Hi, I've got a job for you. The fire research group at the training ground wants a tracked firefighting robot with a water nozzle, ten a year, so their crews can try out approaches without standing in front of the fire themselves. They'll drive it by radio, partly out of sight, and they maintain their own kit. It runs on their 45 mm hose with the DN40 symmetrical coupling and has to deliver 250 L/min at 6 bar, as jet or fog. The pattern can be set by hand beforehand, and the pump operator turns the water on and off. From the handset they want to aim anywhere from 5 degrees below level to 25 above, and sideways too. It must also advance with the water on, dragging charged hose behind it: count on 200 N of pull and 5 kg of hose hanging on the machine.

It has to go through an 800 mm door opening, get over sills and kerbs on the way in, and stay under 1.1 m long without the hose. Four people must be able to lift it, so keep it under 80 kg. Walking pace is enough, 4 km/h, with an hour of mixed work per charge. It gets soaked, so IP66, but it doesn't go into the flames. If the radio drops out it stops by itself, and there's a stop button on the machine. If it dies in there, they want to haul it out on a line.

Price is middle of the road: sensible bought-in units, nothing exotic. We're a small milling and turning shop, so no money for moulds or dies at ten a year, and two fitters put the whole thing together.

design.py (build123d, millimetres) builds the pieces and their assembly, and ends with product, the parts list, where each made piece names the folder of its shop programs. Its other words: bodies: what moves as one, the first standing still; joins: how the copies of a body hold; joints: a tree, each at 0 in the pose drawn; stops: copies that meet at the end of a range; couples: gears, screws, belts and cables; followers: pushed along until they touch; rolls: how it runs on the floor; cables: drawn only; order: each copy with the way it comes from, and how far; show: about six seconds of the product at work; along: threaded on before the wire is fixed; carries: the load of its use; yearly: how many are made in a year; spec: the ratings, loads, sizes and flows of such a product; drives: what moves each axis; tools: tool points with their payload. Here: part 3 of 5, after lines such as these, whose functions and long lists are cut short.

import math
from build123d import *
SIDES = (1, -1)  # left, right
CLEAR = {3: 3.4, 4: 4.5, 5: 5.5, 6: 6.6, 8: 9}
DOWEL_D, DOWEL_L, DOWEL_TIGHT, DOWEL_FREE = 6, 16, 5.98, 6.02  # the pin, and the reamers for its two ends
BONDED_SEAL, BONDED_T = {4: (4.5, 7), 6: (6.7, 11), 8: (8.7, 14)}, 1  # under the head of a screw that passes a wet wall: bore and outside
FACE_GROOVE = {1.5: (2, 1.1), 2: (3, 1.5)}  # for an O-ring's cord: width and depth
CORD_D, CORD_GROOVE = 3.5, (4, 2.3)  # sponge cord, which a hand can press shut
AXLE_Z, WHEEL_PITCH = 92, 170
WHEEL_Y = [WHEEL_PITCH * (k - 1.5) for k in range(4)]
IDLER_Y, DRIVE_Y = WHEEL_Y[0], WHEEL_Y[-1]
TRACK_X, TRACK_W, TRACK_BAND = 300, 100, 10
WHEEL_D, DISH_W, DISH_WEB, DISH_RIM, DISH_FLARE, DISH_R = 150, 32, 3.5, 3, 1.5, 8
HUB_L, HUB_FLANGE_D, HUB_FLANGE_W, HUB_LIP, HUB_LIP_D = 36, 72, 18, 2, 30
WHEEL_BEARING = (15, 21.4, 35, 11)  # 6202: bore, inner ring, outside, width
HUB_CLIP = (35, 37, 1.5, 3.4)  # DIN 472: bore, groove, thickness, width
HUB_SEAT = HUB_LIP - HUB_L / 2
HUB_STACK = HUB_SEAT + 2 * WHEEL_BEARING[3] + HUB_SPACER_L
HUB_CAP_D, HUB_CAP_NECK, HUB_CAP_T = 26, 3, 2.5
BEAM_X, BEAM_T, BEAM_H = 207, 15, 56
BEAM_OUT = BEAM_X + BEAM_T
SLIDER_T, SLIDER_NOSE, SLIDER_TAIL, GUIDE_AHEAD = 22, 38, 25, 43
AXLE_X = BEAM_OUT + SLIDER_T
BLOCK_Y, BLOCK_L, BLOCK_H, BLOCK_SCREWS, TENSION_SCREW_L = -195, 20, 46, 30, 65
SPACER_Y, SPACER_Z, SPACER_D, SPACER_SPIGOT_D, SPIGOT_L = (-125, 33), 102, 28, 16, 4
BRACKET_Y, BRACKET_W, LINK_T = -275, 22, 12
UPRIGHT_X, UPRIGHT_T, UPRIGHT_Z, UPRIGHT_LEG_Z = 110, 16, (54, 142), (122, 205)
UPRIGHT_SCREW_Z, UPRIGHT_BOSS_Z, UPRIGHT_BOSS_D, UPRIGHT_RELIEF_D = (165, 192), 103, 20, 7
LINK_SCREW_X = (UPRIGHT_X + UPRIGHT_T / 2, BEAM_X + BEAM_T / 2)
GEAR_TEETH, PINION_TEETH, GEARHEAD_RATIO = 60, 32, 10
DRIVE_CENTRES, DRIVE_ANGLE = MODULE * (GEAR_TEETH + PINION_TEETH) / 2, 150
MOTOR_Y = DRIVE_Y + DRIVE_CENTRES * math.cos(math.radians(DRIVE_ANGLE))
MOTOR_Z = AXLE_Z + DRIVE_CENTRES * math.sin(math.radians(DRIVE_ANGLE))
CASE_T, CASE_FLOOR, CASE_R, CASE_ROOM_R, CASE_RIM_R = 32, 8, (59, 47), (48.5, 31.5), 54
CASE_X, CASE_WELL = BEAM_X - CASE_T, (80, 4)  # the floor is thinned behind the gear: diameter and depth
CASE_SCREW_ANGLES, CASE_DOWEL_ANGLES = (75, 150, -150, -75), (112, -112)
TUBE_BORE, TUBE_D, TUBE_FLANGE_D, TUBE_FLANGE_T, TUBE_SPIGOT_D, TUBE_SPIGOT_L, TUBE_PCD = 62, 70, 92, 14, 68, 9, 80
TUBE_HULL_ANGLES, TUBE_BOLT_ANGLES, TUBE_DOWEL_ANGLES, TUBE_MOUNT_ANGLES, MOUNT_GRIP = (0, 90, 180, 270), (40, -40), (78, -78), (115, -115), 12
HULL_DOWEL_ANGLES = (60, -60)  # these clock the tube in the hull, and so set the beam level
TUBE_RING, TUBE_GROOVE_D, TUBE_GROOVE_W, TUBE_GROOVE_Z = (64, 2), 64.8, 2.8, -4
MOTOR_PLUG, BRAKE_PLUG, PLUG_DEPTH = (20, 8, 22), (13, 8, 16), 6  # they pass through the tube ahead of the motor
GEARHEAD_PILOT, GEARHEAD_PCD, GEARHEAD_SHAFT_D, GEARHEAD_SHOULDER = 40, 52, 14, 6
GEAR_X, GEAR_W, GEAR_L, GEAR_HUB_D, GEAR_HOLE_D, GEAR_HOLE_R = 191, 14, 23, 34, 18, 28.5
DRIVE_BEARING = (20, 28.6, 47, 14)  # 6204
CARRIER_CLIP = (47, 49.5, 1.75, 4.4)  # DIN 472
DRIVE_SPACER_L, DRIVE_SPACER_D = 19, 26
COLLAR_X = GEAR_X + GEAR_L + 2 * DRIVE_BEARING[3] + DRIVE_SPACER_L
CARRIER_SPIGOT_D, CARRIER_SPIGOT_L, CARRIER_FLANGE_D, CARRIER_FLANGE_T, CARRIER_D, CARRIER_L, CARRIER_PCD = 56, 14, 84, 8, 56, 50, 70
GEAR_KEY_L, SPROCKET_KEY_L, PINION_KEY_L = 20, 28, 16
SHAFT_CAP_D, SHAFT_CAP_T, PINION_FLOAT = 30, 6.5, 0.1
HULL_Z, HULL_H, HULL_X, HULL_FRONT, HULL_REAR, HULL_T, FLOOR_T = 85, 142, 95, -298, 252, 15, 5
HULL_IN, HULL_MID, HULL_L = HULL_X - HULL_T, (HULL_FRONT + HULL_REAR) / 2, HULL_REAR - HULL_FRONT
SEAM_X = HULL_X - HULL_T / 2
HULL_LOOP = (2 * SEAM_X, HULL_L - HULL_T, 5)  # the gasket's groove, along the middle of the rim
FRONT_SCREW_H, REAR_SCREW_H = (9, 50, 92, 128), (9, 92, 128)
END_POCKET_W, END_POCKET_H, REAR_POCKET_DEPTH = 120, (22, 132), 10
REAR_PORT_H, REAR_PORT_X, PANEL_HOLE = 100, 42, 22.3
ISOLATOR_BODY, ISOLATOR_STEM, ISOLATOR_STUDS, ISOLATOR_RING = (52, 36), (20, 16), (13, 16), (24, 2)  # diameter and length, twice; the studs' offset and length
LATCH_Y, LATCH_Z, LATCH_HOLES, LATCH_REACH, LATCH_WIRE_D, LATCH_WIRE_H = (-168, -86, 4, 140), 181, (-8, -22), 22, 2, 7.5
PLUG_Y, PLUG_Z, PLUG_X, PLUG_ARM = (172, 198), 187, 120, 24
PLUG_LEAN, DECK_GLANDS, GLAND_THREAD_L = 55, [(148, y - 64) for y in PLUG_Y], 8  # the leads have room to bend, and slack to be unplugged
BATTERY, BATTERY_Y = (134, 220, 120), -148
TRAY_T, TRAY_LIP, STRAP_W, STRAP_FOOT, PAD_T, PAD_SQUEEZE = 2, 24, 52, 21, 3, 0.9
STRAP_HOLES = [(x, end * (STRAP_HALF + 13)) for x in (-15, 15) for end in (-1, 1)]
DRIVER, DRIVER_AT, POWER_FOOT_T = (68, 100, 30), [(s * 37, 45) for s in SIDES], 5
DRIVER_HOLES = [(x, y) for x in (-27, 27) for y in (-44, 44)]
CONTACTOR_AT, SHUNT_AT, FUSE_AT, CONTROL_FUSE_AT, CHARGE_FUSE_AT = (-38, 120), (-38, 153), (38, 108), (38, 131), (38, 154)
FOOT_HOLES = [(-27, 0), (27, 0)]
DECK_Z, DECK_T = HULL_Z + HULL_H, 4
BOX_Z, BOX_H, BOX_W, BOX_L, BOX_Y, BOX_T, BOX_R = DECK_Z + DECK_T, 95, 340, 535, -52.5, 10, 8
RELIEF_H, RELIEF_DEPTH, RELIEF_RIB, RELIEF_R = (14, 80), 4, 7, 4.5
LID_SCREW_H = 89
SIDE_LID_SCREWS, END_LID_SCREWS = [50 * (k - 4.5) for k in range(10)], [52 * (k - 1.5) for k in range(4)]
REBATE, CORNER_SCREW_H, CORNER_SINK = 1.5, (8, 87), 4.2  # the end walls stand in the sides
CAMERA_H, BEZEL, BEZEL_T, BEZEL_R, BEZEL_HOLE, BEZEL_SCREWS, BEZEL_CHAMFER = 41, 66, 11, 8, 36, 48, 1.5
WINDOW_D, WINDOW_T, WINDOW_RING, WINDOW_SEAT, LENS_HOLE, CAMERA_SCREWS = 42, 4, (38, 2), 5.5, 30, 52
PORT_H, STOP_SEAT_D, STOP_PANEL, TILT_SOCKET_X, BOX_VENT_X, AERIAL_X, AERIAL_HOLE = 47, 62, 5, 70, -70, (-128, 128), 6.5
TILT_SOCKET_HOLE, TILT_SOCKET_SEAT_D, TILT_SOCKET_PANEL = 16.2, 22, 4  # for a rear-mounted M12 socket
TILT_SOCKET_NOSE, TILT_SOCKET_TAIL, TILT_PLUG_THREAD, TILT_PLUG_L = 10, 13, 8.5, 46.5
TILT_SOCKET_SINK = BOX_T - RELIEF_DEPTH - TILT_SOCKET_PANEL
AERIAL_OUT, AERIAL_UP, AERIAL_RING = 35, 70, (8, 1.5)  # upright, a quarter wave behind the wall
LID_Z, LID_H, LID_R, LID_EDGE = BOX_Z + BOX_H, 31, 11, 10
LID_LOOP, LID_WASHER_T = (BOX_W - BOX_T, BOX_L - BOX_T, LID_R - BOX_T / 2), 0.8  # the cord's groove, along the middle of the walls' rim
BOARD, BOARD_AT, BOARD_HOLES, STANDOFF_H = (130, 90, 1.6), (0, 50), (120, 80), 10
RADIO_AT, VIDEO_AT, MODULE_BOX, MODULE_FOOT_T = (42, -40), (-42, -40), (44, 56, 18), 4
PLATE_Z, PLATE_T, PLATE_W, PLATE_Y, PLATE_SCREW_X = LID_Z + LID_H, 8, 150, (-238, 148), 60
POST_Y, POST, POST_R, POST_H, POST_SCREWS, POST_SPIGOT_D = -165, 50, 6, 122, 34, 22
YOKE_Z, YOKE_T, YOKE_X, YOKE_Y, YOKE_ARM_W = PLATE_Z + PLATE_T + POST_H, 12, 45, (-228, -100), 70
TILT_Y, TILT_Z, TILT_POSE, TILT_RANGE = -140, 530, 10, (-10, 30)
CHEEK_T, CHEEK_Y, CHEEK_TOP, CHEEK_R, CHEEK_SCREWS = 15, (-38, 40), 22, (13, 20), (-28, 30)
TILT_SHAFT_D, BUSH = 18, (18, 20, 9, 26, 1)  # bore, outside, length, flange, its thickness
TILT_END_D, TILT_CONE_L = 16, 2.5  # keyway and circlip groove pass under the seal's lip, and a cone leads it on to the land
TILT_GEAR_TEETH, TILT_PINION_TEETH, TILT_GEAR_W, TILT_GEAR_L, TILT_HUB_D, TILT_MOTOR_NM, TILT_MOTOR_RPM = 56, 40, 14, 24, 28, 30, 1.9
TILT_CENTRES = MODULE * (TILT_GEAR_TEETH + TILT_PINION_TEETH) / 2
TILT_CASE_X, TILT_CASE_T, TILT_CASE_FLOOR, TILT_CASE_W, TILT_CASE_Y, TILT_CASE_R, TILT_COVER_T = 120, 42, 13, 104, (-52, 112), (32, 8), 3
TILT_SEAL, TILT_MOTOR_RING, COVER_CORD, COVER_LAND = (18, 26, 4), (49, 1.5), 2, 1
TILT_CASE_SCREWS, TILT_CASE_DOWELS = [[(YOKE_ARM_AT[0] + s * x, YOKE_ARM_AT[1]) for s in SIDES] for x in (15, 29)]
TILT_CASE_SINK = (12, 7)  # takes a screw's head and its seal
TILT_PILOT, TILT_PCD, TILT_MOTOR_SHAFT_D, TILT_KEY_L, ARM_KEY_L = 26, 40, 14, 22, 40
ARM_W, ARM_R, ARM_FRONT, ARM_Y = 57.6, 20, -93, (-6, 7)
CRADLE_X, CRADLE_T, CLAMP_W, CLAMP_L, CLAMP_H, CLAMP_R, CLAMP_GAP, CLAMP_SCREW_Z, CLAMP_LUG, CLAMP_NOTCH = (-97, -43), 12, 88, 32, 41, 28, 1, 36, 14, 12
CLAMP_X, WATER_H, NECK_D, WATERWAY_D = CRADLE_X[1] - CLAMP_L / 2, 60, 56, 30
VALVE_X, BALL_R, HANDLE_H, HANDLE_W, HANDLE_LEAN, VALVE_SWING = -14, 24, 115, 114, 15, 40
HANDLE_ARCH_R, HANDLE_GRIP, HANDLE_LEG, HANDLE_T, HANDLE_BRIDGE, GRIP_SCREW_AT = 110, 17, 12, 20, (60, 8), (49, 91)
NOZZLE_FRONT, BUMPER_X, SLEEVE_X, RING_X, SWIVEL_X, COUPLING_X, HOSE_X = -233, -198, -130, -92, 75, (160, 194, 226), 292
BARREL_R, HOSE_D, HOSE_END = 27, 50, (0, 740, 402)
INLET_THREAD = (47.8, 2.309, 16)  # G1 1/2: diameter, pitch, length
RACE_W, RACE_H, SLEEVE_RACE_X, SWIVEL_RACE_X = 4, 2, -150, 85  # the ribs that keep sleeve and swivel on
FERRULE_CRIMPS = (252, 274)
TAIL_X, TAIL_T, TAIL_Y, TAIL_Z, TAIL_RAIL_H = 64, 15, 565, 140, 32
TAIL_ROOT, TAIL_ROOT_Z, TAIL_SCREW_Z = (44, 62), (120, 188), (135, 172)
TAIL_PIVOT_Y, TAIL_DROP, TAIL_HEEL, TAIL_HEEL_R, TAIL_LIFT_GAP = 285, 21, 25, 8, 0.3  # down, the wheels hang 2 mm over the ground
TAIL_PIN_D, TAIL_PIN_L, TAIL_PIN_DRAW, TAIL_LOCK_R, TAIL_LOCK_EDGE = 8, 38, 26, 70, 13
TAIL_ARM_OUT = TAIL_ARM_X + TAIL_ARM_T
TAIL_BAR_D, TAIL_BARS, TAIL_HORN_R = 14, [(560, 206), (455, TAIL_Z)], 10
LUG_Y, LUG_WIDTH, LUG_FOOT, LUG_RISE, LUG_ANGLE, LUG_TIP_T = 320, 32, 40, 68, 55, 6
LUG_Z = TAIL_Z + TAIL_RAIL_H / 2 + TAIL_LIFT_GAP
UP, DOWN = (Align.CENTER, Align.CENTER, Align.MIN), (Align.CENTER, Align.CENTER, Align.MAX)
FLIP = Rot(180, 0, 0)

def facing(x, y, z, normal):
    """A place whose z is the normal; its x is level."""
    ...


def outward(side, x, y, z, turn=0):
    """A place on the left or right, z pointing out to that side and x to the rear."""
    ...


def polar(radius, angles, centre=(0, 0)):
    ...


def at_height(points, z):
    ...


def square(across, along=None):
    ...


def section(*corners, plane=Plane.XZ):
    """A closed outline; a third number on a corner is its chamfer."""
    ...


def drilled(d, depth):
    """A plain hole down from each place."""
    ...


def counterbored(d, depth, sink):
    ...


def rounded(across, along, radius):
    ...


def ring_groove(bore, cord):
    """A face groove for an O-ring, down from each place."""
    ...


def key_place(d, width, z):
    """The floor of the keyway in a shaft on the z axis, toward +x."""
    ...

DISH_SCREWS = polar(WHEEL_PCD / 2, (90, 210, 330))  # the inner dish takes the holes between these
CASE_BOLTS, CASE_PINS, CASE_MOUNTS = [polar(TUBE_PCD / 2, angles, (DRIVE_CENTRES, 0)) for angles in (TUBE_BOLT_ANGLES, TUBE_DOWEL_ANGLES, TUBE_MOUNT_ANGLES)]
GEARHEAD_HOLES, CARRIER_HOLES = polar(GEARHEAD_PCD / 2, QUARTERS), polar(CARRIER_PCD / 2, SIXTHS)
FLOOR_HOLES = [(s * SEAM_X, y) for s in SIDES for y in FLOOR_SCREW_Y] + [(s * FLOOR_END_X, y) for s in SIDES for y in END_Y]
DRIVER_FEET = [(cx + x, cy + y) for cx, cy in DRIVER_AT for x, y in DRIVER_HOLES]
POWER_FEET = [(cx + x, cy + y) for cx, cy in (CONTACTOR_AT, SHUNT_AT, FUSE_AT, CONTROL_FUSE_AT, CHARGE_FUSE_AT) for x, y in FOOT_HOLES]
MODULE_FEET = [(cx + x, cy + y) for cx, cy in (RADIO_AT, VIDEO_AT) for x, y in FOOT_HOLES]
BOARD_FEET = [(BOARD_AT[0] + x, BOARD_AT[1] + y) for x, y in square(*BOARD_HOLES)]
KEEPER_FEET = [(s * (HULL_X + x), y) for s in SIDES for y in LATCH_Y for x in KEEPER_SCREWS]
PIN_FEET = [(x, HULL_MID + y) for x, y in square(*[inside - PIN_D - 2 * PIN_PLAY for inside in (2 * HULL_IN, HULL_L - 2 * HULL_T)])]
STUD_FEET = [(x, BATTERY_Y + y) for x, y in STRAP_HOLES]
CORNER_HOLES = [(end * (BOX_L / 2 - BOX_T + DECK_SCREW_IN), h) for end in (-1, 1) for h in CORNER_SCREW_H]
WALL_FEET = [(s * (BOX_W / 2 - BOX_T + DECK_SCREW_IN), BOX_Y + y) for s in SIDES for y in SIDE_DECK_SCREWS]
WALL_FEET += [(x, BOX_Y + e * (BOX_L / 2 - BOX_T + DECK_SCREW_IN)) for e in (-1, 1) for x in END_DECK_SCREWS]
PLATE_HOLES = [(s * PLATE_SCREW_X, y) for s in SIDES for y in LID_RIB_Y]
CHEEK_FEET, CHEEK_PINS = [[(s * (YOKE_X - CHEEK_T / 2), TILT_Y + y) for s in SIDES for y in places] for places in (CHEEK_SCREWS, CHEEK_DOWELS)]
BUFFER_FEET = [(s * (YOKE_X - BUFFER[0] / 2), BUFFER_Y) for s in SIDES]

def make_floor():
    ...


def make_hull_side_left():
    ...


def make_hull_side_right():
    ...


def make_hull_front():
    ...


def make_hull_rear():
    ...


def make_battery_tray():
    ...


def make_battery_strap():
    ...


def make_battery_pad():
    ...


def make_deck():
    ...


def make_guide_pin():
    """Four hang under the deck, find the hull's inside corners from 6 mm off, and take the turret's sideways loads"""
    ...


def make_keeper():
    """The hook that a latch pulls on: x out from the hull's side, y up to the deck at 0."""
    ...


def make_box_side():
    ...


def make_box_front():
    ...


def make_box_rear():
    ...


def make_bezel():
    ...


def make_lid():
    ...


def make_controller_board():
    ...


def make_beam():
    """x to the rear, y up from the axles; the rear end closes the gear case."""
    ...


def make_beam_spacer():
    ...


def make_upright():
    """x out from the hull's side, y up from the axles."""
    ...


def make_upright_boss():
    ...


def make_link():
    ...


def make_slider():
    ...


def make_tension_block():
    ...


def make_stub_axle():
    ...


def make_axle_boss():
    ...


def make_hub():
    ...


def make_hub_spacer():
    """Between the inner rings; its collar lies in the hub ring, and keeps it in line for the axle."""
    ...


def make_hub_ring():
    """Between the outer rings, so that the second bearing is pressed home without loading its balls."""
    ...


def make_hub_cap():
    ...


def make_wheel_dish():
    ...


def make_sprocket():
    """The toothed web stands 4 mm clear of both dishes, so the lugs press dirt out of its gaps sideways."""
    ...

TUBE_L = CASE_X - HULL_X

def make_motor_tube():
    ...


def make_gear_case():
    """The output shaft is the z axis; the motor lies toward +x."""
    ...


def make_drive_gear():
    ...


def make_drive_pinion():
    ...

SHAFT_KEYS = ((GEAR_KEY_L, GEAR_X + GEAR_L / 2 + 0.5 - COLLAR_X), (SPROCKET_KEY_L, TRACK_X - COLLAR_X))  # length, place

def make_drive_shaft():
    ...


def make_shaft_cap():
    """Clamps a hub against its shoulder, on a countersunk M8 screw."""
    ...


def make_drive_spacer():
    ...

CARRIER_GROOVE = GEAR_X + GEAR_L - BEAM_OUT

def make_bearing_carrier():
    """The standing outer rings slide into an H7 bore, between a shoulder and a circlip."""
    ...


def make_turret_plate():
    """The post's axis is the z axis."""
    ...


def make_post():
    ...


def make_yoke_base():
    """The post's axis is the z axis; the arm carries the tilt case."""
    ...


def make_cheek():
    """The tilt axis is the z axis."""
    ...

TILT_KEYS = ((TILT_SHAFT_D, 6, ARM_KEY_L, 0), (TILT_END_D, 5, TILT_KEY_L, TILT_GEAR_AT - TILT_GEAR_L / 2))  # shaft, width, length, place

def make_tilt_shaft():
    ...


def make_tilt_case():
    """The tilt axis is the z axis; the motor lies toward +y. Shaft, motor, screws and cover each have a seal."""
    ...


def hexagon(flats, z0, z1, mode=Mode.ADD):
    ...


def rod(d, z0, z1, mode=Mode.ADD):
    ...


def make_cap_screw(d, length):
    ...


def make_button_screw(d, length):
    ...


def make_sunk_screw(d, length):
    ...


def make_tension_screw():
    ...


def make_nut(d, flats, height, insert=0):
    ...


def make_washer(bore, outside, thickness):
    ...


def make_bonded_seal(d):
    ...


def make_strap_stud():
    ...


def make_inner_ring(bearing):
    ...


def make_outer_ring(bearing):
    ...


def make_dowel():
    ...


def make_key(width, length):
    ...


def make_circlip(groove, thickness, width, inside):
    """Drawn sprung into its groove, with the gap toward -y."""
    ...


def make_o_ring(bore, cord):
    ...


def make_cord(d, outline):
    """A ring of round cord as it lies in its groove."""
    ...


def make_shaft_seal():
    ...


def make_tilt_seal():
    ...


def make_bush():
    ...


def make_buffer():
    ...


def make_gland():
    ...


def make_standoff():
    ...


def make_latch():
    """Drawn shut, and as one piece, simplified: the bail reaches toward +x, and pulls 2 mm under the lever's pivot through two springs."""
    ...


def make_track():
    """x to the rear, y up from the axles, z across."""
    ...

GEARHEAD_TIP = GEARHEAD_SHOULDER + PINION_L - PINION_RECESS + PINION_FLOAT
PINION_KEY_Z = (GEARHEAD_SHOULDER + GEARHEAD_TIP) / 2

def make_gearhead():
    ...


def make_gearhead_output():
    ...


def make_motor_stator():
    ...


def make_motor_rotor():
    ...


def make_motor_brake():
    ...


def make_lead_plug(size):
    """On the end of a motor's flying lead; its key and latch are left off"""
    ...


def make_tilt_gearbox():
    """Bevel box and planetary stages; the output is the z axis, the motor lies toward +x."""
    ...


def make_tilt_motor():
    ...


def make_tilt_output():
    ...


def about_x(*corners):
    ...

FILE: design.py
def race(x, radius, play=0, mode=Mode.ADD):
    """A rib round the body, or its groove in the piece that turns there."""
    revolve(section((x - play, radius - 1), (x - play, radius + RACE_H + play), (x + RACE_W + play, radius + RACE_H + play), (x + RACE_W + play, radius - 1), plane=Plane.XY), Axis.X, mode=mode)


BARREL_X, STEM_D, HANDLE_HUB_Z, HANDLE_END = BUMPER_X - 7, 12, 41, HANDLE_W / 2 + 1
BAFFLE_X, BAFFLE_CONE_L = BARREL_X - 3.8, 13  # the ring gap between the baffle's cone and the barrel meters the flow
GRIP_SCREWS = [facing(-HANDLE_T / 2, GRIP_SCREW_AT[1], s * GRIP_SCREW_AT[0], (-1, 0, 0)) for s in SIDES]


def make_nozzle_body():
    bore, neck, valve_end = WATERWAY_D / 2, NECK_D / 2, VALVE_X + 29
    with BuildPart() as body:
        about_x((BARREL_X, bore + 3), (BARREL_X, BARREL_R), (RING_X, BARREL_R), (RING_X, neck), (CRADLE_X[1], neck), (CRADLE_X[1], 37, 4), (valve_end, 37, 4), (valve_end, 29),
                (SWIVEL_X - 22, 29), (SWIVEL_X - 18, 32), (SWIVEL_X, 32, 1.5), (SWIVEL_X, 22), (SWIVEL_X + 24, 22), (SWIVEL_X + 24, bore), (SLEEVE_X, bore), (SLEEVE_X - 10, bore + 3))
        race(SLEEVE_RACE_X, BARREL_R)
        race(SWIVEL_RACE_X, 22)
        with Locations((VALVE_X, 0, 0)):
            rod(32, -HANDLE_HUB_Z + 0.2, HANDLE_HUB_Z - 0.2)
            rod(STEM_D + 0.1, -HANDLE_HUB_Z, HANDLE_HUB_Z, Mode.SUBTRACT)
            Sphere(BALL_R + 0.1, rotation=(0, 90, 0), mode=Mode.SUBTRACT)
        about_x((BARREL_X - 12, 0), (BARREL_X - 12, 21, 1), (BAFFLE_X, 21), (BAFFLE_X + BAFFLE_CONE_L, 4), (SLEEVE_X - 20, 4), (SLEEVE_X - 14, 0))  # baffle and spindle
        with Locations((SLEEVE_X - 32, 0, 0)):
            Box(18, 2 * bore + 8, 2.5)  # the spindle's vane
    return body.part


def make_flow_ring():
    with BuildPart() as ring:
        about_x((SLEEVE_X, BARREL_R), (SLEEVE_X, 34, 1), (RING_X - 14, 34), (RING_X - 14, 31), (RING_X - 10, 31), (RING_X - 10, 34), (RING_X, 34, 2), (RING_X, BARREL_R))
    return ring.part


def make_pattern_sleeve():
    bore = BARREL_R + 0.05
    with BuildPart() as sleeve_:
        about_x((NOZZLE_FRONT, 39), (NOZZLE_FRONT, 47, 3), (BUMPER_X, 47, 4), (BUMPER_X, 40), (SLEEVE_X - 0.2, 40, 4), (SLEEVE_X - 0.2, bore), (BARREL_X - 6, bore), (NOZZLE_FRONT + 6, 38))
        race(SLEEVE_RACE_X, BARREL_R, 0.1, Mode.SUBTRACT)
        with Locations(Rot(0, 90, 0)):
            with PolarLocations(41.5, 12):  # grip flutes
                rod(8, BUMPER_X + 10, SLEEVE_X - 14, Mode.SUBTRACT)
            with PolarLocations(36.5, 24):  # fog teeth
                rod(5, NOZZLE_FRONT + 1, NOZZLE_FRONT + 14)
    return sleeve_.part


def arch(width, height, corner):
    with BuildSketch() as shape:
        with Locations((0, height - HANDLE_ARCH_R)):
            Circle(HANDLE_ARCH_R)
        Rectangle(width, height + 1, align=(Align.CENTER, Align.MIN), mode=Mode.INTERSECT)
        fillet([v for v in shape.vertices() if v.Y > 1], corner)
    return shape.sketch


def make_valve_handle():
    """Ball, stems and loop handle about the z axis; the handle points along +y, and the bore is open when it leans back."""
    with BuildPart() as handle:
        with BuildSketch(Plane.ZY):
            add(arch(HANDLE_W, HANDLE_H, 16))
            add(arch(HANDLE_W - 2 * HANDLE_LEG, HANDLE_H - HANDLE_GRIP, 8), mode=Mode.SUBTRACT)
        extrude(amount=HANDLE_T / 2, both=True)
        fillet([e for e in handle.edges() if abs(e.center().X) > 9 and e.center().Y > 1], 3)
        with BuildSketch(Plane.ZY):  # the bridge between the legs
            add(arch(HANDLE_W - HANDLE_LEG, sum(HANDLE_BRIDGE), 1))
            add(arch(HANDLE_W, HANDLE_BRIDGE[0], 1), mode=Mode.SUBTRACT)
        extrude(amount=HANDLE_BRIDGE[1] / 2, both=True)
        with Locations(*GRIP_SCREWS):
            drilled(3, 10)
        with Locations(Rot(0, 0, 0), FLIP):
            rod(34, HANDLE_HUB_Z, HANDLE_END)
            rod(6, HANDLE_END - 14, HANDLE_END, Mode.SUBTRACT)
        rod(STEM_D, -HANDLE_HUB_Z, HANDLE_HUB_Z)
        Sphere(BALL_R)
        with Locations(Rot(0, 0, VALVE_SWING) * Rot(0, 90, 0)):
            rod(WATERWAY_D, -BALL_R, BALL_R, Mode.SUBTRACT)
    return handle.part


def make_inlet_swivel():
    bore, thread, seat_x = WATERWAY_D / 2, INLET_THREAD[0] / 2, COUPLING_X[0] - INLET_THREAD[2]
    with BuildPart() as swivel:
        about_x((SWIVEL_X + 0.2, 22.05), (SWIVEL_X + 0.2, 31, 1.5), (SWIVEL_X + 30, 31), (SWIVEL_X + 34, 28), (SWIVEL_X + 44, 28), (SWIVEL_X + 48, 34), (COUPLING_X[0], 34, 3), (COUPLING_X[0], thread), (seat_x, thread), (seat_x, bore + 4), (SWIVEL_X + 24.2, bore), (SWIVEL_X + 24.2, 22.05))
        race(SWIVEL_RACE_X, 22, 0.1, Mode.SUBTRACT)
        with Locations(Rot(0, 90, 0)):
            with PolarLocations(36, 10):
                rod(9, SWIVEL_X + 52, COUPLING_X[0] - 6, Mode.SUBTRACT)
    return swivel.part


def coupling_half(start, end, turn):
    """DN40 symmetrical coupling, NF S 61-704: a locking ring, and two claws that reach past the face at end."""
    way, bore = math.copysign(1, end - start), WATERWAY_D / 2 + 4
    about_x((start, bore), (start, 28), (start + way * 8, 28), (start + way * 8, 34, 1.5), (start + way * 21, 34, 1.5), (start + way * 21, 29), (end, 29), (end, bore))
    with Locations(*[Rot(turn + a, 0, 0) * Pos(end, 0, 0) for a in (0, 180)]):
        with Locations((0, 32.5, 0)):
            Box(22, 6, 24)
        with Locations((-way * 6, 29, 0)):
            Box(10, 8, 24)
    with Locations(*[Rot(turn + a, 0, 0) * Pos(start + way * 14.5, 35, 0) for a in (90, 270)]):
        Box(9, 8, 8)  # the ring's spanner lugs


def make_nozzle_coupling():
    bore, thread, tip = WATERWAY_D / 2 + 4, INLET_THREAD[0] / 2, COUPLING_X[0] - INLET_THREAD[2]
    with BuildPart() as coupling:
        coupling_half(COUPLING_X[0], COUPLING_X[1], 45)
        about_x((COUPLING_X[0], bore), (COUPLING_X[0], thread), (tip, thread, 1), (tip, bore))
    return coupling.part


def make_hose_coupling():
    with BuildPart() as coupling:
        coupling_half(COUPLING_X[2], COUPLING_X[1], -45)
        about_x((COUPLING_X[2], WATERWAY_D / 2 + 4), (COUPLING_X[2], 28), (COUPLING_X[2] + 6, 27), (HOSE_X, 27, 1), (HOSE_X, WATERWAY_D / 2 + 4))  # tail and ferrule
        with Locations(*[Pos(x, 0, 0) * Rot(0, 90, 0) for x in FERRULE_CRIMPS]):
            Torus(28, 2, mode=Mode.SUBTRACT)
    return coupling.part


# ---------------------------------------------------------------- electrical units

BATTERY_POSTS, POST_OUT = [(48, 98), (-48, 98), (-48, 66)], 10  # plus, minus and the gauge's port: across and up on the rear face
DRIVER_POSTS = {"plus": (-22, 28), "minus": (-22, -28), "bus": (20, -28), "enable": (0, -28)}
DRIVER_SOCKETS, SOCKET_WALL = [((21, 28), MOTOR_PLUG), ((-2, 28), BRAKE_PLUG)], 1.5
STUD_X, STUD_H, COIL_Y, CONTACTOR_H, FUSE_H, SHUNT_H = 11, 8, 12, 52, 18, 26


def block(size, z=0, radius=3):
    with BuildSketch(Plane.XY.offset(z)) as outline:
        RectangleRounded(size[0], size[1], radius)
    extrude(outline.sketch, size[2], dir=(0, 0, 1))


def foot(size, holes, thickness=POWER_FOOT_T):
    block((*size, thickness))
    with Locations(*at_height(holes, thickness)):
        drilled(CLEAR[4], thickness)


def make_battery():
    with BuildPart() as battery:
        Box(*BATTERY, align=UP)
        fillet(battery.edges(), 4)
        with Locations(*[facing(x, BATTERY[1] / 2, z, (0, 1, 0)) for x, z in BATTERY_POSTS]):
            rod(16, 0, 3)
            rod(8, 3, POST_OUT)
    return battery.part


def make_driver():
    with BuildPart() as driver:
        foot(DRIVER[:2], DRIVER_HOLES)
        block((DRIVER[0] - 2, DRIVER[1] - 24, DRIVER[2]))
        with Locations(*[(x, 0, DRIVER[2]) for x in range(-24, 25, 8)]):
            Box(4, 34, 12, mode=Mode.SUBTRACT)  # fins
        with Locations(*at_height(DRIVER_POSTS.values(), DRIVER[2])):
            Box(13, 12, STUD_H, align=UP)
        for at, (across, along, _) in DRIVER_SOCKETS:
            with Locations((*at, DRIVER[2])):
                Box(across + 2 * SOCKET_WALL, along + 2 * SOCKET_WALL, STUD_H, align=UP)
            extrude(Pos(*at, DRIVER[2] + STUD_H) * rounded(across, along, 2), PLUG_DEPTH, dir=(0, 0, -1), mode=Mode.SUBTRACT)
    return driver.part


def make_contactor():
    with BuildPart() as contactor:
        foot((66, 22), FOOT_HOLES)
        rod(40, 0, CONTACTOR_H)
        with Locations((-STUD_X, 0), (STUD_X, 0), (0, -COIL_Y), (0, COIL_Y)):
            rod(7, CONTACTOR_H, CONTACTOR_H + STUD_H)
    return contactor.part


def make_fuse():
    with BuildPart() as fuse:
        foot((66, 22), FOOT_HOLES)
        block((42, 20, FUSE_H))
        with Locations((-STUD_X, 0), (STUD_X, 0)):
            rod(7, FUSE_H, FUSE_H + STUD_H)
    return fuse.part

def make_shunt():
    with BuildPart() as shunt:
        foot((66, 22), FOOT_HOLES)
        block((44, 22, SHUNT_H))
        with Locations(*[(x, 0, SHUNT_H) for x in (-4, 0, 4)]):
            Box(2, 22, 16, mode=Mode.SUBTRACT)  # fins
        with Locations((-STUD_X, 0), (STUD_X, 0)):
            rod(7, SHUNT_H, SHUNT_H + STUD_H)
    return shunt.part


def make_module():
    with BuildPart() as module:
        foot((66, 40), FOOT_HOLES, MODULE_FOOT_T)
        block(MODULE_BOX)
        with Locations((-10, 20), (10, 20)):
            rod(8, MODULE_BOX[2], MODULE_BOX[2] + STUD_H)
    return module.part


def make_camera():
    """Looks along +z; the flange lies on the wall's inner face."""
    with BuildPart() as camera:
        block((CAMERA_SCREWS + 9, 36, 3), -3)
        block((38, 36, 32), -32)
        rod(22, 0, 8)
        rod(15, 6, 8, Mode.SUBTRACT)
        with Locations(*at_height(polar(CAMERA_SCREWS / 2, (0, 180)), 0)):
            drilled(CLEAR[3], 3)
    return camera.part


def make_window():
    with BuildPart() as window:
        rod(WINDOW_D, 0, WINDOW_T)
    return window.part


def make_stop_button():
    with BuildPart() as button:
        revolve(section((0, -13), (11, -13), (11, 0), (14.7, 0), (14.7, 11, 1), (9, 11), (9, 20), (20, 20), (20, 39), (0, 39)))
        fillet(button.edges().group_by(Axis.Z)[-1], 9)
    return button.part


KEY_Z, KEY_H, SPINDLE = ISOLATOR_STEM[1] + 0.2, 18, (8, 10)


def make_isolator():
    """A battery master switch; its face lies on the wall's inside, and its stem passes through."""
    (body, length), (stem, reach), (offset_x, stud_l) = ISOLATOR_BODY, ISOLATOR_STEM, ISOLATOR_STUDS
    with BuildPart() as switch:
        revolve(section((0, -length), (body / 2, -length, 3), (body / 2, 0, 1), (stem / 2, 0), (stem / 2, reach), (0, reach)))
        hexagon(SPINDLE[0], reach, KEY_Z + SPINDLE[1])
        ring_groove(*ISOLATOR_RING)
        with Locations((0, 0, KEY_Z + SPINDLE[1])):
            drilled(4, 9)
        with Locations((-offset_x, 0), (offset_x, 0)):  # M8 studs with their nuts
            rod(8, -length - stud_l, -length)
            rod(14, -length - 7, -length)
    return switch.part


def make_isolator_key():
    with BuildPart() as key:
        rod(30, 0, 6)
        block((14, 46, KEY_H))
        hexagon(SPINDLE[0], 0, SPINDLE[1], Mode.SUBTRACT)
        with Locations((0, 0, KEY_H)):
            counterbored(4, KEY_H, 4)
    return key.part


def make_panel_nut(bore, outside, height):
    with BuildPart() as nut:
        hexagon(outside, 0, height)
        rod(bore, 0, height, Mode.SUBTRACT)
    return nut.part


def make_contact_block():
    """Clips on the end of a 22 mm operator."""
    with BuildPart() as contacts:
        block((34, 30, 28), -41)
        with Locations((-STUD_X, 0), (STUD_X, 0)):
            rod(7, -47, -41)
    return contacts.part


def make_socket():
    with BuildPart() as socket:
        hexagon(20, 0, 4)
        rod(16, -HULL_T, 0)
        rod(12, -5, 4, Mode.SUBTRACT)
    return socket.part


def make_plug():
    """Angled; the cable leaves toward +y."""
    bend = PLUG_X - HULL_X
    with BuildPart() as plug:
        rod(12, -4.5, 4)
        rod(17, 4, 14)
        rod(15, 14, bend + 7)
        with Locations(Pos(0, 0, bend) * Rot(-90, 0, 0)):
            rod(12, 0, PLUG_ARM)
    return plug.part


def make_tilt_socket():
    """Goes in from behind the panel, so the board's plug on its pigtail passes no hole."""
    with BuildPart() as socket:
        rod(20, -3, 0)
        rod(13, -TILT_SOCKET_TAIL, 0)
        rod(16, 0, TILT_SOCKET_NOSE)
        rod(12, 1, TILT_SOCKET_NOSE, Mode.SUBTRACT)
    return socket.part


def make_tilt_plug():
    with BuildPart() as plug:
        revolve(section((0, -TILT_PLUG_THREAD), (6, -TILT_PLUG_THREAD), (6, 0), (10, 0, 1), (10, 12), (9.5, 12), (9.5, TILT_PLUG_L - 10), (6, TILT_PLUG_L), (0, TILT_PLUG_L)))
    return plug.part


def make_socket_cap():
    with BuildPart() as cap:
        rod(12, -4.5, 4)
        rod(16, 4, 11)
    return cap.part


def make_vent():
    with BuildPart() as vent:
        hexagon(17, 0, 4)
        rod(15, 4, 8)
        rod(12, -8, 0)
    return vent.part


def make_aerial():
    """The bulkhead passes the wall along -z, and the whip stands toward +y."""
    with BuildPart() as aerial:
        revolve(section((0, -14), (3.15, -14), (3.15, 0), (7, 0), (7, 4, 1), (4.5, 4), (4.5, AERIAL_OUT), (0, AERIAL_OUT)))
        with Locations(FLIP):
            ring_groove(*AERIAL_RING)
        revolve(section((0, -7), (6, -7, 2), (6, 12), (4, AERIAL_UP, 2), (0, AERIAL_UP), plane=Plane.XY.offset(AERIAL_OUT)), Axis((0, 0, AERIAL_OUT), (0, 1, 0)))
    return aerial.part


# ---------------------------------------------------------------- where everything stands

def stacked(places, *steps):
    """Each place followed by each step."""
    return [place * step for place in places for step in steps]


def up(z):
    return Pos(0, 0, z)


def in_groove(cord):
    """From a groove's face to the middle of the O-ring that is squeezed in it."""
    return up(-FACE_GROOVE[cord][1] / 2)


def meshing(angle, teeth, other_teeth, line):
    """The turn of a gear that meshes with one turned by angle, along that line of centres."""
    return line + 180 + 180 / other_teeth - (angle - line) * teeth / other_teeth


FRONT, BACK, TOP, BOTTOM, LEFT, RIGHT = (0, -1, 0), (0, 1, 0), (0, 0, 1), (0, 0, -1), (1, 0, 0), (-1, 0, 0)
ACROSS = Plane.YZ.location  # x to the rear, y up, z to the left
FLOOR_AT, DECK_AT, LID_AT = up(HULL_Z - FLOOR_T), up(DECK_Z), Pos(0, BOX_Y, LID_Z)
ENDS = [facing(0, HULL_FRONT + HULL_T, HULL_Z, FRONT), facing(0, HULL_REAR - HULL_T, HULL_Z, BACK)]
BOX_SIDES = [facing(s * (BOX_W / 2 - BOX_T), BOX_Y, BOX_Z, (s, 0, 0)) for s in SIDES]
BOX_ENDS = [facing(0, BOX_Y + e * (BOX_L / 2 - BOX_T), BOX_Z, (0, e, 0)) for e in (-1, 1)]
CAMERA_AT = BOX_ENDS[0] * Pos(0, CAMERA_H, BOX_T)
STOP_AT = BOX_ENDS[1] * Pos(0, PORT_H, STOP_PANEL)
AERIALS = [BOX_ENDS[1] * Pos(x, PORT_H, BOX_T - RELIEF_DEPTH) for x in AERIAL_X]
BOX_VENT_AT = BOX_ENDS[1] * Pos(BOX_VENT_X, PORT_H, BOX_T - RELIEF_DEPTH)
TILT_SOCKET_AT = BOX_ENDS[1] * Pos(TILT_SOCKET_X, PORT_H, TILT_SOCKET_SINK)
LID_SCREWS = stacked(BOX_SIDES, *[Pos(x, LID_SCREW_H, BOX_T) for x in SIDE_LID_SCREWS]) + stacked(BOX_ENDS, *[Pos(x, LID_SCREW_H, BOX_T) for x in END_LID_SCREWS])
ISOLATOR_AT = ENDS[1] * Pos(0, REAR_PORT_H, REAR_POCKET_DEPTH)
CHARGE_AT, VENT_AT = [ENDS[1] * Pos(s * REAR_PORT_X, REAR_PORT_H, HULL_T) for s in SIDES]
SOCKETS = [outward(1, HULL_X, y, PLUG_Z) for y in PLUG_Y]
PLUGS = stacked(SOCKETS, Rot(0, 0, PLUG_LEAN))
LATCHES = [outward(s, HULL_X, y, LATCH_Z, 90) for s in SIDES for y in LATCH_Y]
KEEPERS = [facing(s * HULL_X, y, DECK_Z, (0, -s, 0)) for s in SIDES for y in LATCH_Y]
MOTOR_PLUGS, BRAKE_PLUGS = [stacked(at_height(DRIVER_AT, HULL_Z), Pos(*at, DRIVER[2] + STUD_H)) for at, _ in DRIVER_SOCKETS]
TRAY_AT, BATTERY_AT = Pos(0, BATTERY_Y, HULL_Z), Pos(0, BATTERY_Y, HULL_Z + TRAY_T)

WHEELS = [outward(s, TRACK_X, y, AXLE_Z) for s in SIDES for y in WHEEL_Y]  # the last of each side drives
FREE_WHEELS, SPROCKETS = WHEELS[0:3] + WHEELS[4:7], WHEELS[3::4]
DISHES = stacked(WHEELS, up(HUB_FLANGE_W / 2), FLIP * up(HUB_FLANGE_W / 2))
HUB_BEARINGS = stacked(FREE_WHEELS, up(HUB_SEAT), up(HUB_STACK - WHEEL_BEARING[3]))
AXLES = stacked(FREE_WHEELS, up(AXLE_X - TRACK_X))
AXLE_NUTS = stacked(FREE_WHEELS, up(BEAM_X - TRACK_X) * FLIP)
SLIDERS = [outward(s, BEAM_OUT, IDLER_Y, AXLE_Z) for s in SIDES]
GUIDES = stacked(SLIDERS, Pos(-GUIDE_AHEAD, 0, -BEAM_T) * FLIP)
BLOCKS = [outward(s, BEAM_OUT, BLOCK_Y, AXLE_Z) for s in SIDES]
TENSIONERS = [facing(s * (BEAM_OUT + SLIDER_T / 2), IDLER_Y + SLIDER_TAIL, AXLE_Z, BACK) * Rot(0, 0, 30) for s in SIDES]
SPACERS = [outward(s, HULL_X, y, SPACER_Z) for s in SIDES for y in SPACER_Y]
LINKS = [Pos(s * sum(LINK_SCREW_X) / 2, BRACKET_Y, z) * turn for s in SIDES for z, turn in zip(UPRIGHT_Z, (FLIP, Rot()))]

CASES = [outward(s, CASE_X, DRIVE_Y, AXLE_Z, DRIVE_ANGLE) for s in SIDES]
CARRIERS = stacked(CASES, up(BEAM_OUT - CASE_X))
MOTORS = stacked(CASES, Pos(DRIVE_CENTRES, 0))
TUBES = stacked(MOTORS, up(-TUBE_L))
OUTPUTS = [outward(s, CASE_X, MOTOR_Y, MOTOR_Z, meshing(0, GEAR_TEETH, PINION_TEETH, DRIVE_ANGLE)) for s in SIDES]
SHAFTS = stacked(SPROCKETS, up(COLLAR_X - TRACK_X))
GEARS = stacked(SPROCKETS, up(GEAR_X - TRACK_X))
DRIVE_BEARINGS = stacked(SHAFTS, up(-DRIVE_BEARING[3]), up(-2 * DRIVE_BEARING[3] - DRIVE_SPACER_L))
SHAFT_CAPS = [p for gear_at, sprocket_at in zip(GEARS, SPROCKETS) for p in (gear_at * FLIP, sprocket_at * up(HUB_L / 2))]

PLATE_AT, POST_AT, YOKE_AT = Pos(0, POST_Y, PLATE_Z), Pos(0, POST_Y, PLATE_Z + PLATE_T), Pos(0, POST_Y, YOKE_Z)
PIVOT = Pos(0, TILT_Y, TILT_Z) * ACROSS
CRADLE = PIVOT * Rot(0, 0, -TILT_POSE)
TILT_SHAFT_AT = CRADLE * Rot(0, 0, 90)
TILT_CASE_AT = outward(-1, TILT_CASE_X, TILT_Y, TILT_Z)
TILT_MOTOR_AT = TILT_CASE_AT * Pos(0, TILT_CENTRES)
TILT_CASE_SEALS = stacked([TILT_CASE_AT], *at_height(TILT_CASE_SCREWS, TILT_CASE_FLOOR - TILT_CASE_SINK[1]))
TILT_OUTPUT_AT = outward(-1, TILT_CASE_X, TILT_Y, TILT_Z - TILT_CENTRES, meshing(90 - TILT_POSE, TILT_GEAR_TEETH, TILT_PINION_TEETH, 270))
CRADLE_PLATE_AT = CRADLE * Pos(CLAMP_X, ARM_Y[1]) * Rot(-90, 0, 0)
NOZZLE = CRADLE * Pos(0, WATER_H)
CLAMP_AT = NOZZLE * Pos(CLAMP_X, 0) * Rot(0, 90, 0)
HANDLE_AT = NOZZLE * Pos(VALVE_X, 0) * Rot(0, 0, HANDLE_LEAN)
TAIL_PIVOTS = [outward(s, TAIL_X + TAIL_T, TAIL_PIVOT_Y, TAIL_Z) for s in SIDES]
TAIL_PINS = [outward(s, TAIL_ARM_OUT, TAIL_PIVOT_Y + TAIL_LOCK_R, TAIL_Z) for s in SIDES]
TAIL_STUBS = [outward(s, TAIL_ARM_OUT, TAIL_Y, TAIL_Z) for s in SIDES]
TAIL_SEALS = [facing(s * (TAIL_X + TAIL_T / 2), HULL_REAR - HULL_T, z, FRONT) for s in SIDES for z in TAIL_SCREW_Z]
TAIL_TIES = [outward(1, 0, y, z) for y, z in TAIL_BARS]
LUGS = [Pos(s * (TAIL_X + TAIL_T / 2), LUG_Y, LUG_Z) * ACROSS for s in SIDES]


def placed(piece, places):
    return [place * piece for place in places]


if __name__ == "__main__":
    assembly = Compound(children=[
        FLOOR_AT * make_floor(),  # Floor-1
        Pos(HULL_IN, 0, HULL_Z) * ACROSS * make_hull_side_left(),  # Hull side left-1
        Pos(-HULL_IN, 0, HULL_Z) * ACROSS * make_hull_side_right(),  # Hull side right-1
        ENDS[0] * make_hull_front(),  # Hull front-1
        ENDS[1] * make_hull_rear(),  # Hull rear-1
        *placed(make_cap_screw(6, 20), [end * Pos(s * SEAM_X, h, HULL_T - 7) for end, heights in zip(ENDS, (FRONT_SCREW_H, REAR_SCREW_H)) for s in SIDES for h in heights]),  # Hull screw
        *placed(make_sunk_screw(5, 16), stacked([FLOOR_AT], *[p * FLIP for p in at_height(FLOOR_HOLES, 0)])),  # Floor screw
        Pos(0, HULL_MID, DECK_Z - CORD_GROOVE[1] / 2) * make_cord(CORD_D, rounded(*HULL_LOOP)),  # Hull gasket-1
        *placed(make_latch(), LATCHES),  # Latch
        *placed(make_button_screw(3, 8), stacked(LATCHES, *[Pos(x, 0, 1) for x in LATCH_HOLES])),  # Latch screw
        *placed(make_socket(), SOCKETS + [CHARGE_AT]),  # Socket
        *placed(make_plug(), PLUGS),  # Plug
        CHARGE_AT * make_socket_cap(),  # Socket cap-1
        *placed(make_vent(), [VENT_AT, BOX_VENT_AT]),  # Vent
        ISOLATOR_AT * make_isolator(),  # Isolator contacts-1
        ISOLATOR_AT * in_groove(ISOLATOR_RING[1]) * make_o_ring(*ISOLATOR_RING),  # Isolator ring-1
        ISOLATOR_AT * up(HULL_T - REAR_POCKET_DEPTH) * make_panel_nut(ISOLATOR_STEM[0], 27, 6),  # Isolator nut-1
        ISOLATOR_AT * up(KEY_Z) * make_isolator_key(),  # Isolator key-1
        ISOLATOR_AT * up(KEY_Z + KEY_H - 4) * make_button_screw(4, 10),  # Key screw-1

        *placed(make_strap_stud(), stacked([FLOOR_AT], *at_height(STUD_FEET, 0))),  # Strap stud
        TRAY_AT * make_battery_tray(),  # Battery tray-1
        BATTERY_AT * make_battery(),  # Battery-1
        BATTERY_AT * up(BATTERY[2]) * make_battery_pad(),  # Battery pad-1
        BATTERY_AT * make_battery_strap(),  # Battery strap-1
        *placed(make_washer(5.3, 10, 1), stacked([BATTERY_AT], *at_height(STRAP_HOLES, TRAY_T))),  # Strap washer
        *placed(make_nut(5, 8, 4.7, 1.5), stacked([BATTERY_AT], *at_height(STRAP_HOLES, TRAY_T + 1))),  # Strap nut
        *placed(make_driver(), at_height(DRIVER_AT, HULL_Z)),  # Motor driver
        Pos(*CONTACTOR_AT, HULL_Z) * make_contactor(),  # Contactor-1
        Pos(*FUSE_AT, HULL_Z) * make_fuse(),  # Fuse-1
        Pos(*CONTROL_FUSE_AT, HULL_Z) * make_fuse(),  # Control fuse-1
        Pos(*CHARGE_FUSE_AT, HULL_Z) * make_fuse(),  # Charge fuse-1
        Pos(*SHUNT_AT, HULL_Z) * make_shunt(),  # Shunt regulator-1
        *placed(make_cap_screw(4, 10), at_height(DRIVER_FEET + POWER_FEET, HULL_Z + POWER_FOOT_T)),  # Power screw

        *placed(make_beam_spacer(), SPACERS),  # Beam spacer
        *placed(make_bonded_seal(8), stacked(SPACERS, up(-HULL_T) * FLIP)),  # Spacer seal
        *placed(make_cap_screw(8, 30), stacked(SPACERS, up(-HULL_T - BONDED_T) * FLIP, up(BEAM_OUT - HULL_X))),  # Spacer screw
        *placed(make_upright(), [facing(s * HULL_X, BRACKET_Y, AXLE_Z, (0, -s, 0)) for s in SIDES]),  # Upright
        *placed(make_upright_boss(), [outward(s, HULL_X, BRACKET_Y, UPRIGHT_BOSS_Z) for s in SIDES]),  # Upright boss
        *placed(make_button_screw(8, 30), [outward(s, UPRIGHT_X, BRACKET_Y, z) for s in SIDES for z in UPRIGHT_SCREW_Z]),  # Upright screw
        *placed(make_cap_screw(8, 45), [outward(s, UPRIGHT_X + UPRIGHT_T, BRACKET_Y, UPRIGHT_BOSS_Z) for s in SIDES]),  # Boss screw
        *placed(make_beam(), [Pos(x, 0, AXLE_Z) * ACROSS for x in (BEAM_X, -BEAM_OUT)]),  # Beam
        *placed(make_link(), LINKS),  # Link
        *placed(make_cap_screw(6, 16), stacked(LINKS, *[Pos(x - sum(LINK_SCREW_X) / 2, 0, LINK_T - 6) for x in LINK_SCREW_X])),  # Link screw
        *placed(make_slider(), SLIDERS),  # Slider
        *placed(make_washer(8.4, 24, 2), GUIDES),  # Guide washer
        *placed(make_cap_screw(8, 35), stacked(GUIDES, up(2))),  # Guide screw
        *placed(make_tension_block(), BLOCKS),  # Tension block
        *placed(make_cap_screw(6, 30), stacked(BLOCKS, *[Pos(0, e * BLOCK_SCREWS / 2, SLIDER_T - 6) for e in (-1, 1)])),  # Block screw
        *placed(make_tension_screw(), stacked(TENSIONERS, up(TENSION_SCREW_L))),  # Tension screw
        *placed(make_nut(10, 16, 5), stacked(TENSIONERS, up(BLOCK_Y + BLOCK_L / 2 - IDLER_Y - SLIDER_TAIL))),  # Tension nut

        *placed(make_axle_boss(), [outward(s, BEAM_OUT, y, AXLE_Z) for s in SIDES for y in WHEEL_Y[1:3]]),  # Axle boss
        *placed(make_stub_axle(), AXLES),  # Stub axle
        *placed(make_washer(13, 35, 5), AXLE_NUTS),  # Axle washer
        *placed(make_nut(12, 18, 10.8, 3.6), stacked(AXLE_NUTS, up(5))),  # Axle nut
        *placed(make_hub(), FREE_WHEELS),  # Hub
        *placed(make_inner_ring(WHEEL_BEARING), HUB_BEARINGS),  # Hub bearing inner
        *placed(make_outer_ring(WHEEL_BEARING), HUB_BEARINGS),  # Hub bearing outer
        *placed(make_hub_spacer(), stacked(FREE_WHEELS, up(HUB_SEAT + WHEEL_BEARING[3]))),  # Hub spacer
        *placed(make_hub_ring(), stacked(FREE_WHEELS, up(HUB_SEAT + WHEEL_BEARING[3]))),  # Hub ring
        *placed(make_circlip(*HUB_CLIP[1:], True), stacked(FREE_WHEELS, up(HUB_STACK))),  # Hub circlip
        *placed(make_hub_cap(), stacked(FREE_WHEELS, up(HUB_STACK))),  # Hub cap
        *placed(make_button_screw(8, 20), stacked(FREE_WHEELS, up(HUB_STACK + HUB_CAP_NECK + HUB_CAP_T))),  # Hub screw
        *placed(make_wheel_dish(), DISHES),  # Wheel dish
        *placed(make_button_screw(6, 16), stacked(DISHES, *at_height(DISH_SCREWS, DISH_WEB))),  # Dish screw
        *placed(make_track(), [Pos(s * TRACK_X, 0, AXLE_Z) * ACROSS for s in SIDES]),  # Track

        *placed(make_motor_tube(), TUBES),  # Motor tube
        *placed(make_o_ring(TUBE_GROOVE_D, TUBE_RING[1]), stacked(TUBES, up(TUBE_GROOVE_Z))),  # Tube ring
        *placed(make_dowel(), stacked(TUBES, *at_height(polar(TUBE_PCD / 2, HULL_DOWEL_ANGLES), -DOWEL_L / 2))),  # Hull dowel
        *placed(make_cap_screw(6, 25), stacked(TUBES, *[p * FLIP for p in at_height(polar(TUBE_PCD / 2, TUBE_HULL_ANGLES), -HULL_T)])),  # Tube screw
        *placed(make_dowel(), stacked(CASES, *at_height(CASE_PINS, -DOWEL_L / 2))),  # Tube dowel
        *placed(make_gear_case(), CASES),  # Gear case
        *placed(make_dowel(), stacked(CASES, *at_height(polar(CASE_RIM_R, CASE_DOWEL_ANGLES), CASE_T - DOWEL_L / 2))),  # Case dowel
        *placed(make_cap_screw(6, 25), stacked(CASES, *at_height(CASE_MOUNTS, MOUNT_GRIP))),  # Mount screw
        *placed(make_cap_screw(6, 60), stacked(CASES, *at_height(CASE_BOLTS, CASE_T + BEAM_T))),  # Case bolt
        *placed(make_cap_screw(5, 25), stacked(CASES, *at_height(polar(CASE_RIM_R, CASE_SCREW_ANGLES), CASE_T + BEAM_T))),  # Case screw
        *placed(make_gearhead(), MOTORS),  # Gearhead
        *placed(make_gearhead_output(), OUTPUTS),  # Gearhead output
        *placed(make_motor_stator(), MOTORS),  # Motor stator
        *placed(make_motor_rotor(), MOTORS),  # Motor rotor
        *placed(make_motor_brake(), MOTORS),  # Motor brake
        *placed(make_lead_plug(MOTOR_PLUG), MOTOR_PLUGS),  # Motor plug
        *placed(make_lead_plug(BRAKE_PLUG), BRAKE_PLUGS),  # Brake plug
        *placed(make_cap_screw(5, 16), stacked(MOTORS, *at_height(GEARHEAD_HOLES, CASE_FLOOR))),  # Gearhead screw
        *placed(make_key(5, PINION_KEY_L), stacked(OUTPUTS, key_place(GEARHEAD_SHAFT_D, 5, PINION_KEY_Z).location)),  # Pinion key
        *placed(make_drive_pinion(), stacked(OUTPUTS, up(GEARHEAD_SHOULDER))),  # Drive pinion
        *placed(make_washer(5.3, 20, 1.5), stacked(OUTPUTS, up(GEARHEAD_TIP))),  # Pinion washer
        *placed(make_button_screw(5, 12), stacked(OUTPUTS, up(GEARHEAD_TIP + 1.5))),  # Pinion screw
        *placed(make_bearing_carrier(), CARRIERS),  # Bearing carrier
        *placed(make_cap_screw(6, 20), stacked(CARRIERS, *at_height(CARRIER_HOLES, CARRIER_FLANGE_T))),  # Carrier screw
        *placed(make_shaft_seal(), stacked(CARRIERS, up(CARRIER_L) * FLIP)),  # Shaft seal
        *placed(make_inner_ring(DRIVE_BEARING), DRIVE_BEARINGS),  # Drive bearing inner
        *placed(make_outer_ring(DRIVE_BEARING), DRIVE_BEARINGS),  # Drive bearing outer
        *placed(make_drive_spacer(), stacked(SHAFTS, up(-DRIVE_BEARING[3] - DRIVE_SPACER_L))),  # Drive spacer
        *placed(make_circlip(*CARRIER_CLIP[1:], True), stacked(CARRIERS, up(CARRIER_GROOVE - CARRIER_CLIP[2]))),  # Carrier circlip
        *placed(make_drive_shaft(), SHAFTS),  # Drive shaft
        *placed(make_key(6, GEAR_KEY_L), stacked(SHAFTS, key_place(DRIVE_BEARING[0], 6, SHAFT_KEYS[0][1]).location)),  # Gear key
        *placed(make_key(6, SPROCKET_KEY_L), stacked(SHAFTS, key_place(DRIVE_BEARING[0], 6, SHAFT_KEYS[1][1]).location)),  # Sprocket key
        *placed(make_drive_gear(), GEARS),  # Drive gear
        *placed(make_sprocket(), SPROCKETS),  # Sprocket
        *placed(make_shaft_cap(), SHAFT_CAPS),  # Shaft cap
        *placed(make_sunk_screw(8, 20), stacked(SHAFT_CAPS, up(SHAFT_CAP_T))),  # Shaft screw

        DECK_AT * make_deck(),  # Deck-1
        *placed(make_keeper(), KEEPERS),  # Keeper
        *placed(make_bonded_seal(4), at_height(KEEPER_FEET, BOX_Z)),  # Keeper seal
        *placed(make_button_screw(4, 12), at_height(KEEPER_FEET, BOX_Z + BONDED_T)),  # Keeper screw
        *placed(make_guide_pin(), at_height(PIN_FEET, DECK_Z)),  # Guide pin
        *placed(make_bonded_seal(6), at_height(PIN_FEET, BOX_Z)),  # Pin seal
        *placed(make_button_screw(6, 16), at_height(PIN_FEET, BOX_Z + BONDED_T)),  # Pin screw
        *placed(make_box_side(), BOX_SIDES),  # Box side
        BOX_ENDS[0] * make_box_front(),  # Box front-1
        BOX_ENDS[1] * make_box_rear(),  # Box rear-1
        *placed(make_cap_screw(4, 12), stacked(BOX_SIDES, *at_height(CORNER_HOLES, BOX_T - CORNER_SINK))),  # Corner screw
        *placed(make_button_screw(4, 12), [p * FLIP for p in at_height(WALL_FEET, DECK_Z)]),  # Wall screw
        CAMERA_AT * make_bezel(),  # Bezel-1
        CAMERA_AT * up(WINDOW_SEAT - WINDOW_T) * make_window(),  # Window-1
        CAMERA_AT * up((WINDOW_SEAT - WINDOW_T) / 2) * make_o_ring(*WINDOW_RING),  # Window ring-1
        *placed(make_button_screw(4, 16), stacked([CAMERA_AT], *at_height(square(BEZEL_SCREWS), BEZEL_T))),  # Bezel screw
        CAMERA_AT * up(-BOX_T) * make_camera(),  # Camera-1
        *placed(make_cap_screw(3, 8), stacked([CAMERA_AT], *[p * FLIP for p in at_height(polar(CAMERA_SCREWS / 2, (0, 180)), -BOX_T - 3)])),  # Camera screw
        STOP_AT * make_stop_button(),  # Stop button-1
        STOP_AT * up(-STOP_PANEL - 6) * make_panel_nut(22, 27, 6),  # Stop nut-1
        STOP_AT * make_contact_block(),  # Stop contacts-1
        *placed(make_aerial(), AERIALS),  # Aerial
        *placed(make_o_ring(*AERIAL_RING), stacked(AERIALS, FLIP * in_groove(AERIAL_RING[1]))),  # Aerial ring
        *placed(make_panel_nut(6.3, 8, 2.5), stacked(AERIALS, up(RELIEF_DEPTH - BOX_T - 2.5))),  # Aerial nut
        TILT_SOCKET_AT * make_tilt_socket(),  # Tilt socket-1
        TILT_SOCKET_AT * up(TILT_SOCKET_PANEL) * make_panel_nut(16, 19, 3),  # Tilt socket nut-1
        TILT_SOCKET_AT * up(TILT_SOCKET_NOSE) * make_tilt_plug(),  # Tilt plug-1

        *placed(make_gland(), at_height(DECK_GLANDS, BOX_Z)),  # Gland
        *placed(make_panel_nut(12, 15, 3), at_height(DECK_GLANDS, DECK_Z - 3)),  # Gland nut
        *placed(make_standoff(), at_height(BOARD_FEET, BOX_Z)),  # Standoff
        Pos(*BOARD_AT, BOX_Z + STANDOFF_H) * make_controller_board(),  # Controller board-1
        *placed(make_button_screw(3, 6), at_height(BOARD_FEET, BOX_Z + STANDOFF_H + BOARD[2])),  # Board screw
        Pos(*RADIO_AT, BOX_Z) * make_module(),  # Radio receiver-1
        Pos(*VIDEO_AT, BOX_Z) * make_module(),  # Video transmitter-1
        *placed(make_cap_screw(4, 8), at_height(MODULE_FEET, BOX_Z + MODULE_FOOT_T)),  # Module screw
        LID_AT * make_lid(),  # Lid-1
        LID_AT * up(-CORD_GROOVE[1] / 2) * make_cord(CORD_D, rounded(*LID_LOOP)),  # Lid cord-1
        *placed(make_washer(4.3, 9, LID_WASHER_T), LID_SCREWS),  # Lid washer
        *placed(make_button_screw(4, 16), stacked(LID_SCREWS, up(LID_WASHER_T))),  # Lid screw

        PLATE_AT * make_turret_plate(),  # Turret plate-1
        *placed(make_sunk_screw(6, 20), at_height(PLATE_HOLES, PLATE_Z + PLATE_T)),  # Plate screw
        POST_AT * make_post(),  # Post-1
        *placed(make_sunk_screw(8, 25), stacked([PLATE_AT], *[p * FLIP for p in at_height(square(POST_SCREWS), 0)]) + stacked([YOKE_AT], *at_height(square(POST_SCREWS), YOKE_T))),  # Post screw
        YOKE_AT * make_yoke_base(),  # Yoke base-1
        *placed(make_dowel(), at_height(CHEEK_PINS, YOKE_Z + YOKE_T - DOWEL_L / 2)),  # Cheek dowel
        *placed(make_dowel(), stacked([TILT_CASE_AT], *at_height(TILT_CASE_DOWELS, -DOWEL_L / 2))),  # Tilt case dowel
        *placed(make_buffer(), at_height(BUFFER_FEET, YOKE_Z + YOKE_T)),  # Buffer
        *placed(make_cheek(), [PIVOT * up(YOKE_X - CHEEK_T), PIVOT * up(-YOKE_X)]),  # Cheek
        *placed(make_cap_screw(6, 25), [p * FLIP for p in at_height(CHEEK_FEET, YOKE_Z)]),  # Cheek screw
        *placed(make_bush(), [PIVOT * up(YOKE_X - CHEEK_T) * FLIP, PIVOT * up(CHEEK_T - YOKE_X), TILT_CASE_AT * up(TILT_CASE_FLOOR)]),  # Bush
        TILT_SHAFT_AT * make_tilt_shaft(),  # Tilt shaft-1
        TILT_SHAFT_AT * key_place(TILT_SHAFT_D, 6, TILT_KEYS[0][-1]).location * make_key(6, ARM_KEY_L),  # Arm key-1
        TILT_SHAFT_AT * key_place(TILT_END_D, 5, TILT_KEYS[1][-1]).location * make_key(5, TILT_KEY_L),  # Tilt key-1
        TILT_CASE_AT * make_tilt_case(),  # Tilt case-1
        TILT_CASE_AT * make_tilt_seal(),  # Tilt shaft seal-1
        *placed(make_bonded_seal(6), TILT_CASE_SEALS),  # Tilt case seal
        *placed(make_cap_screw(6, 20), stacked(TILT_CASE_SEALS, up(BONDED_T))),  # Tilt case screw
        TILT_MOTOR_AT * FLIP * in_groove(TILT_MOTOR_RING[1]) * make_o_ring(*TILT_MOTOR_RING),  # Tilt motor ring-1
        TILT_MOTOR_AT * make_tilt_gearbox(),  # Tilt gearbox-1
        TILT_MOTOR_AT * make_tilt_motor(),  # Tilt motor-1
        TILT_OUTPUT_AT * make_tilt_output(),  # Tilt output-1
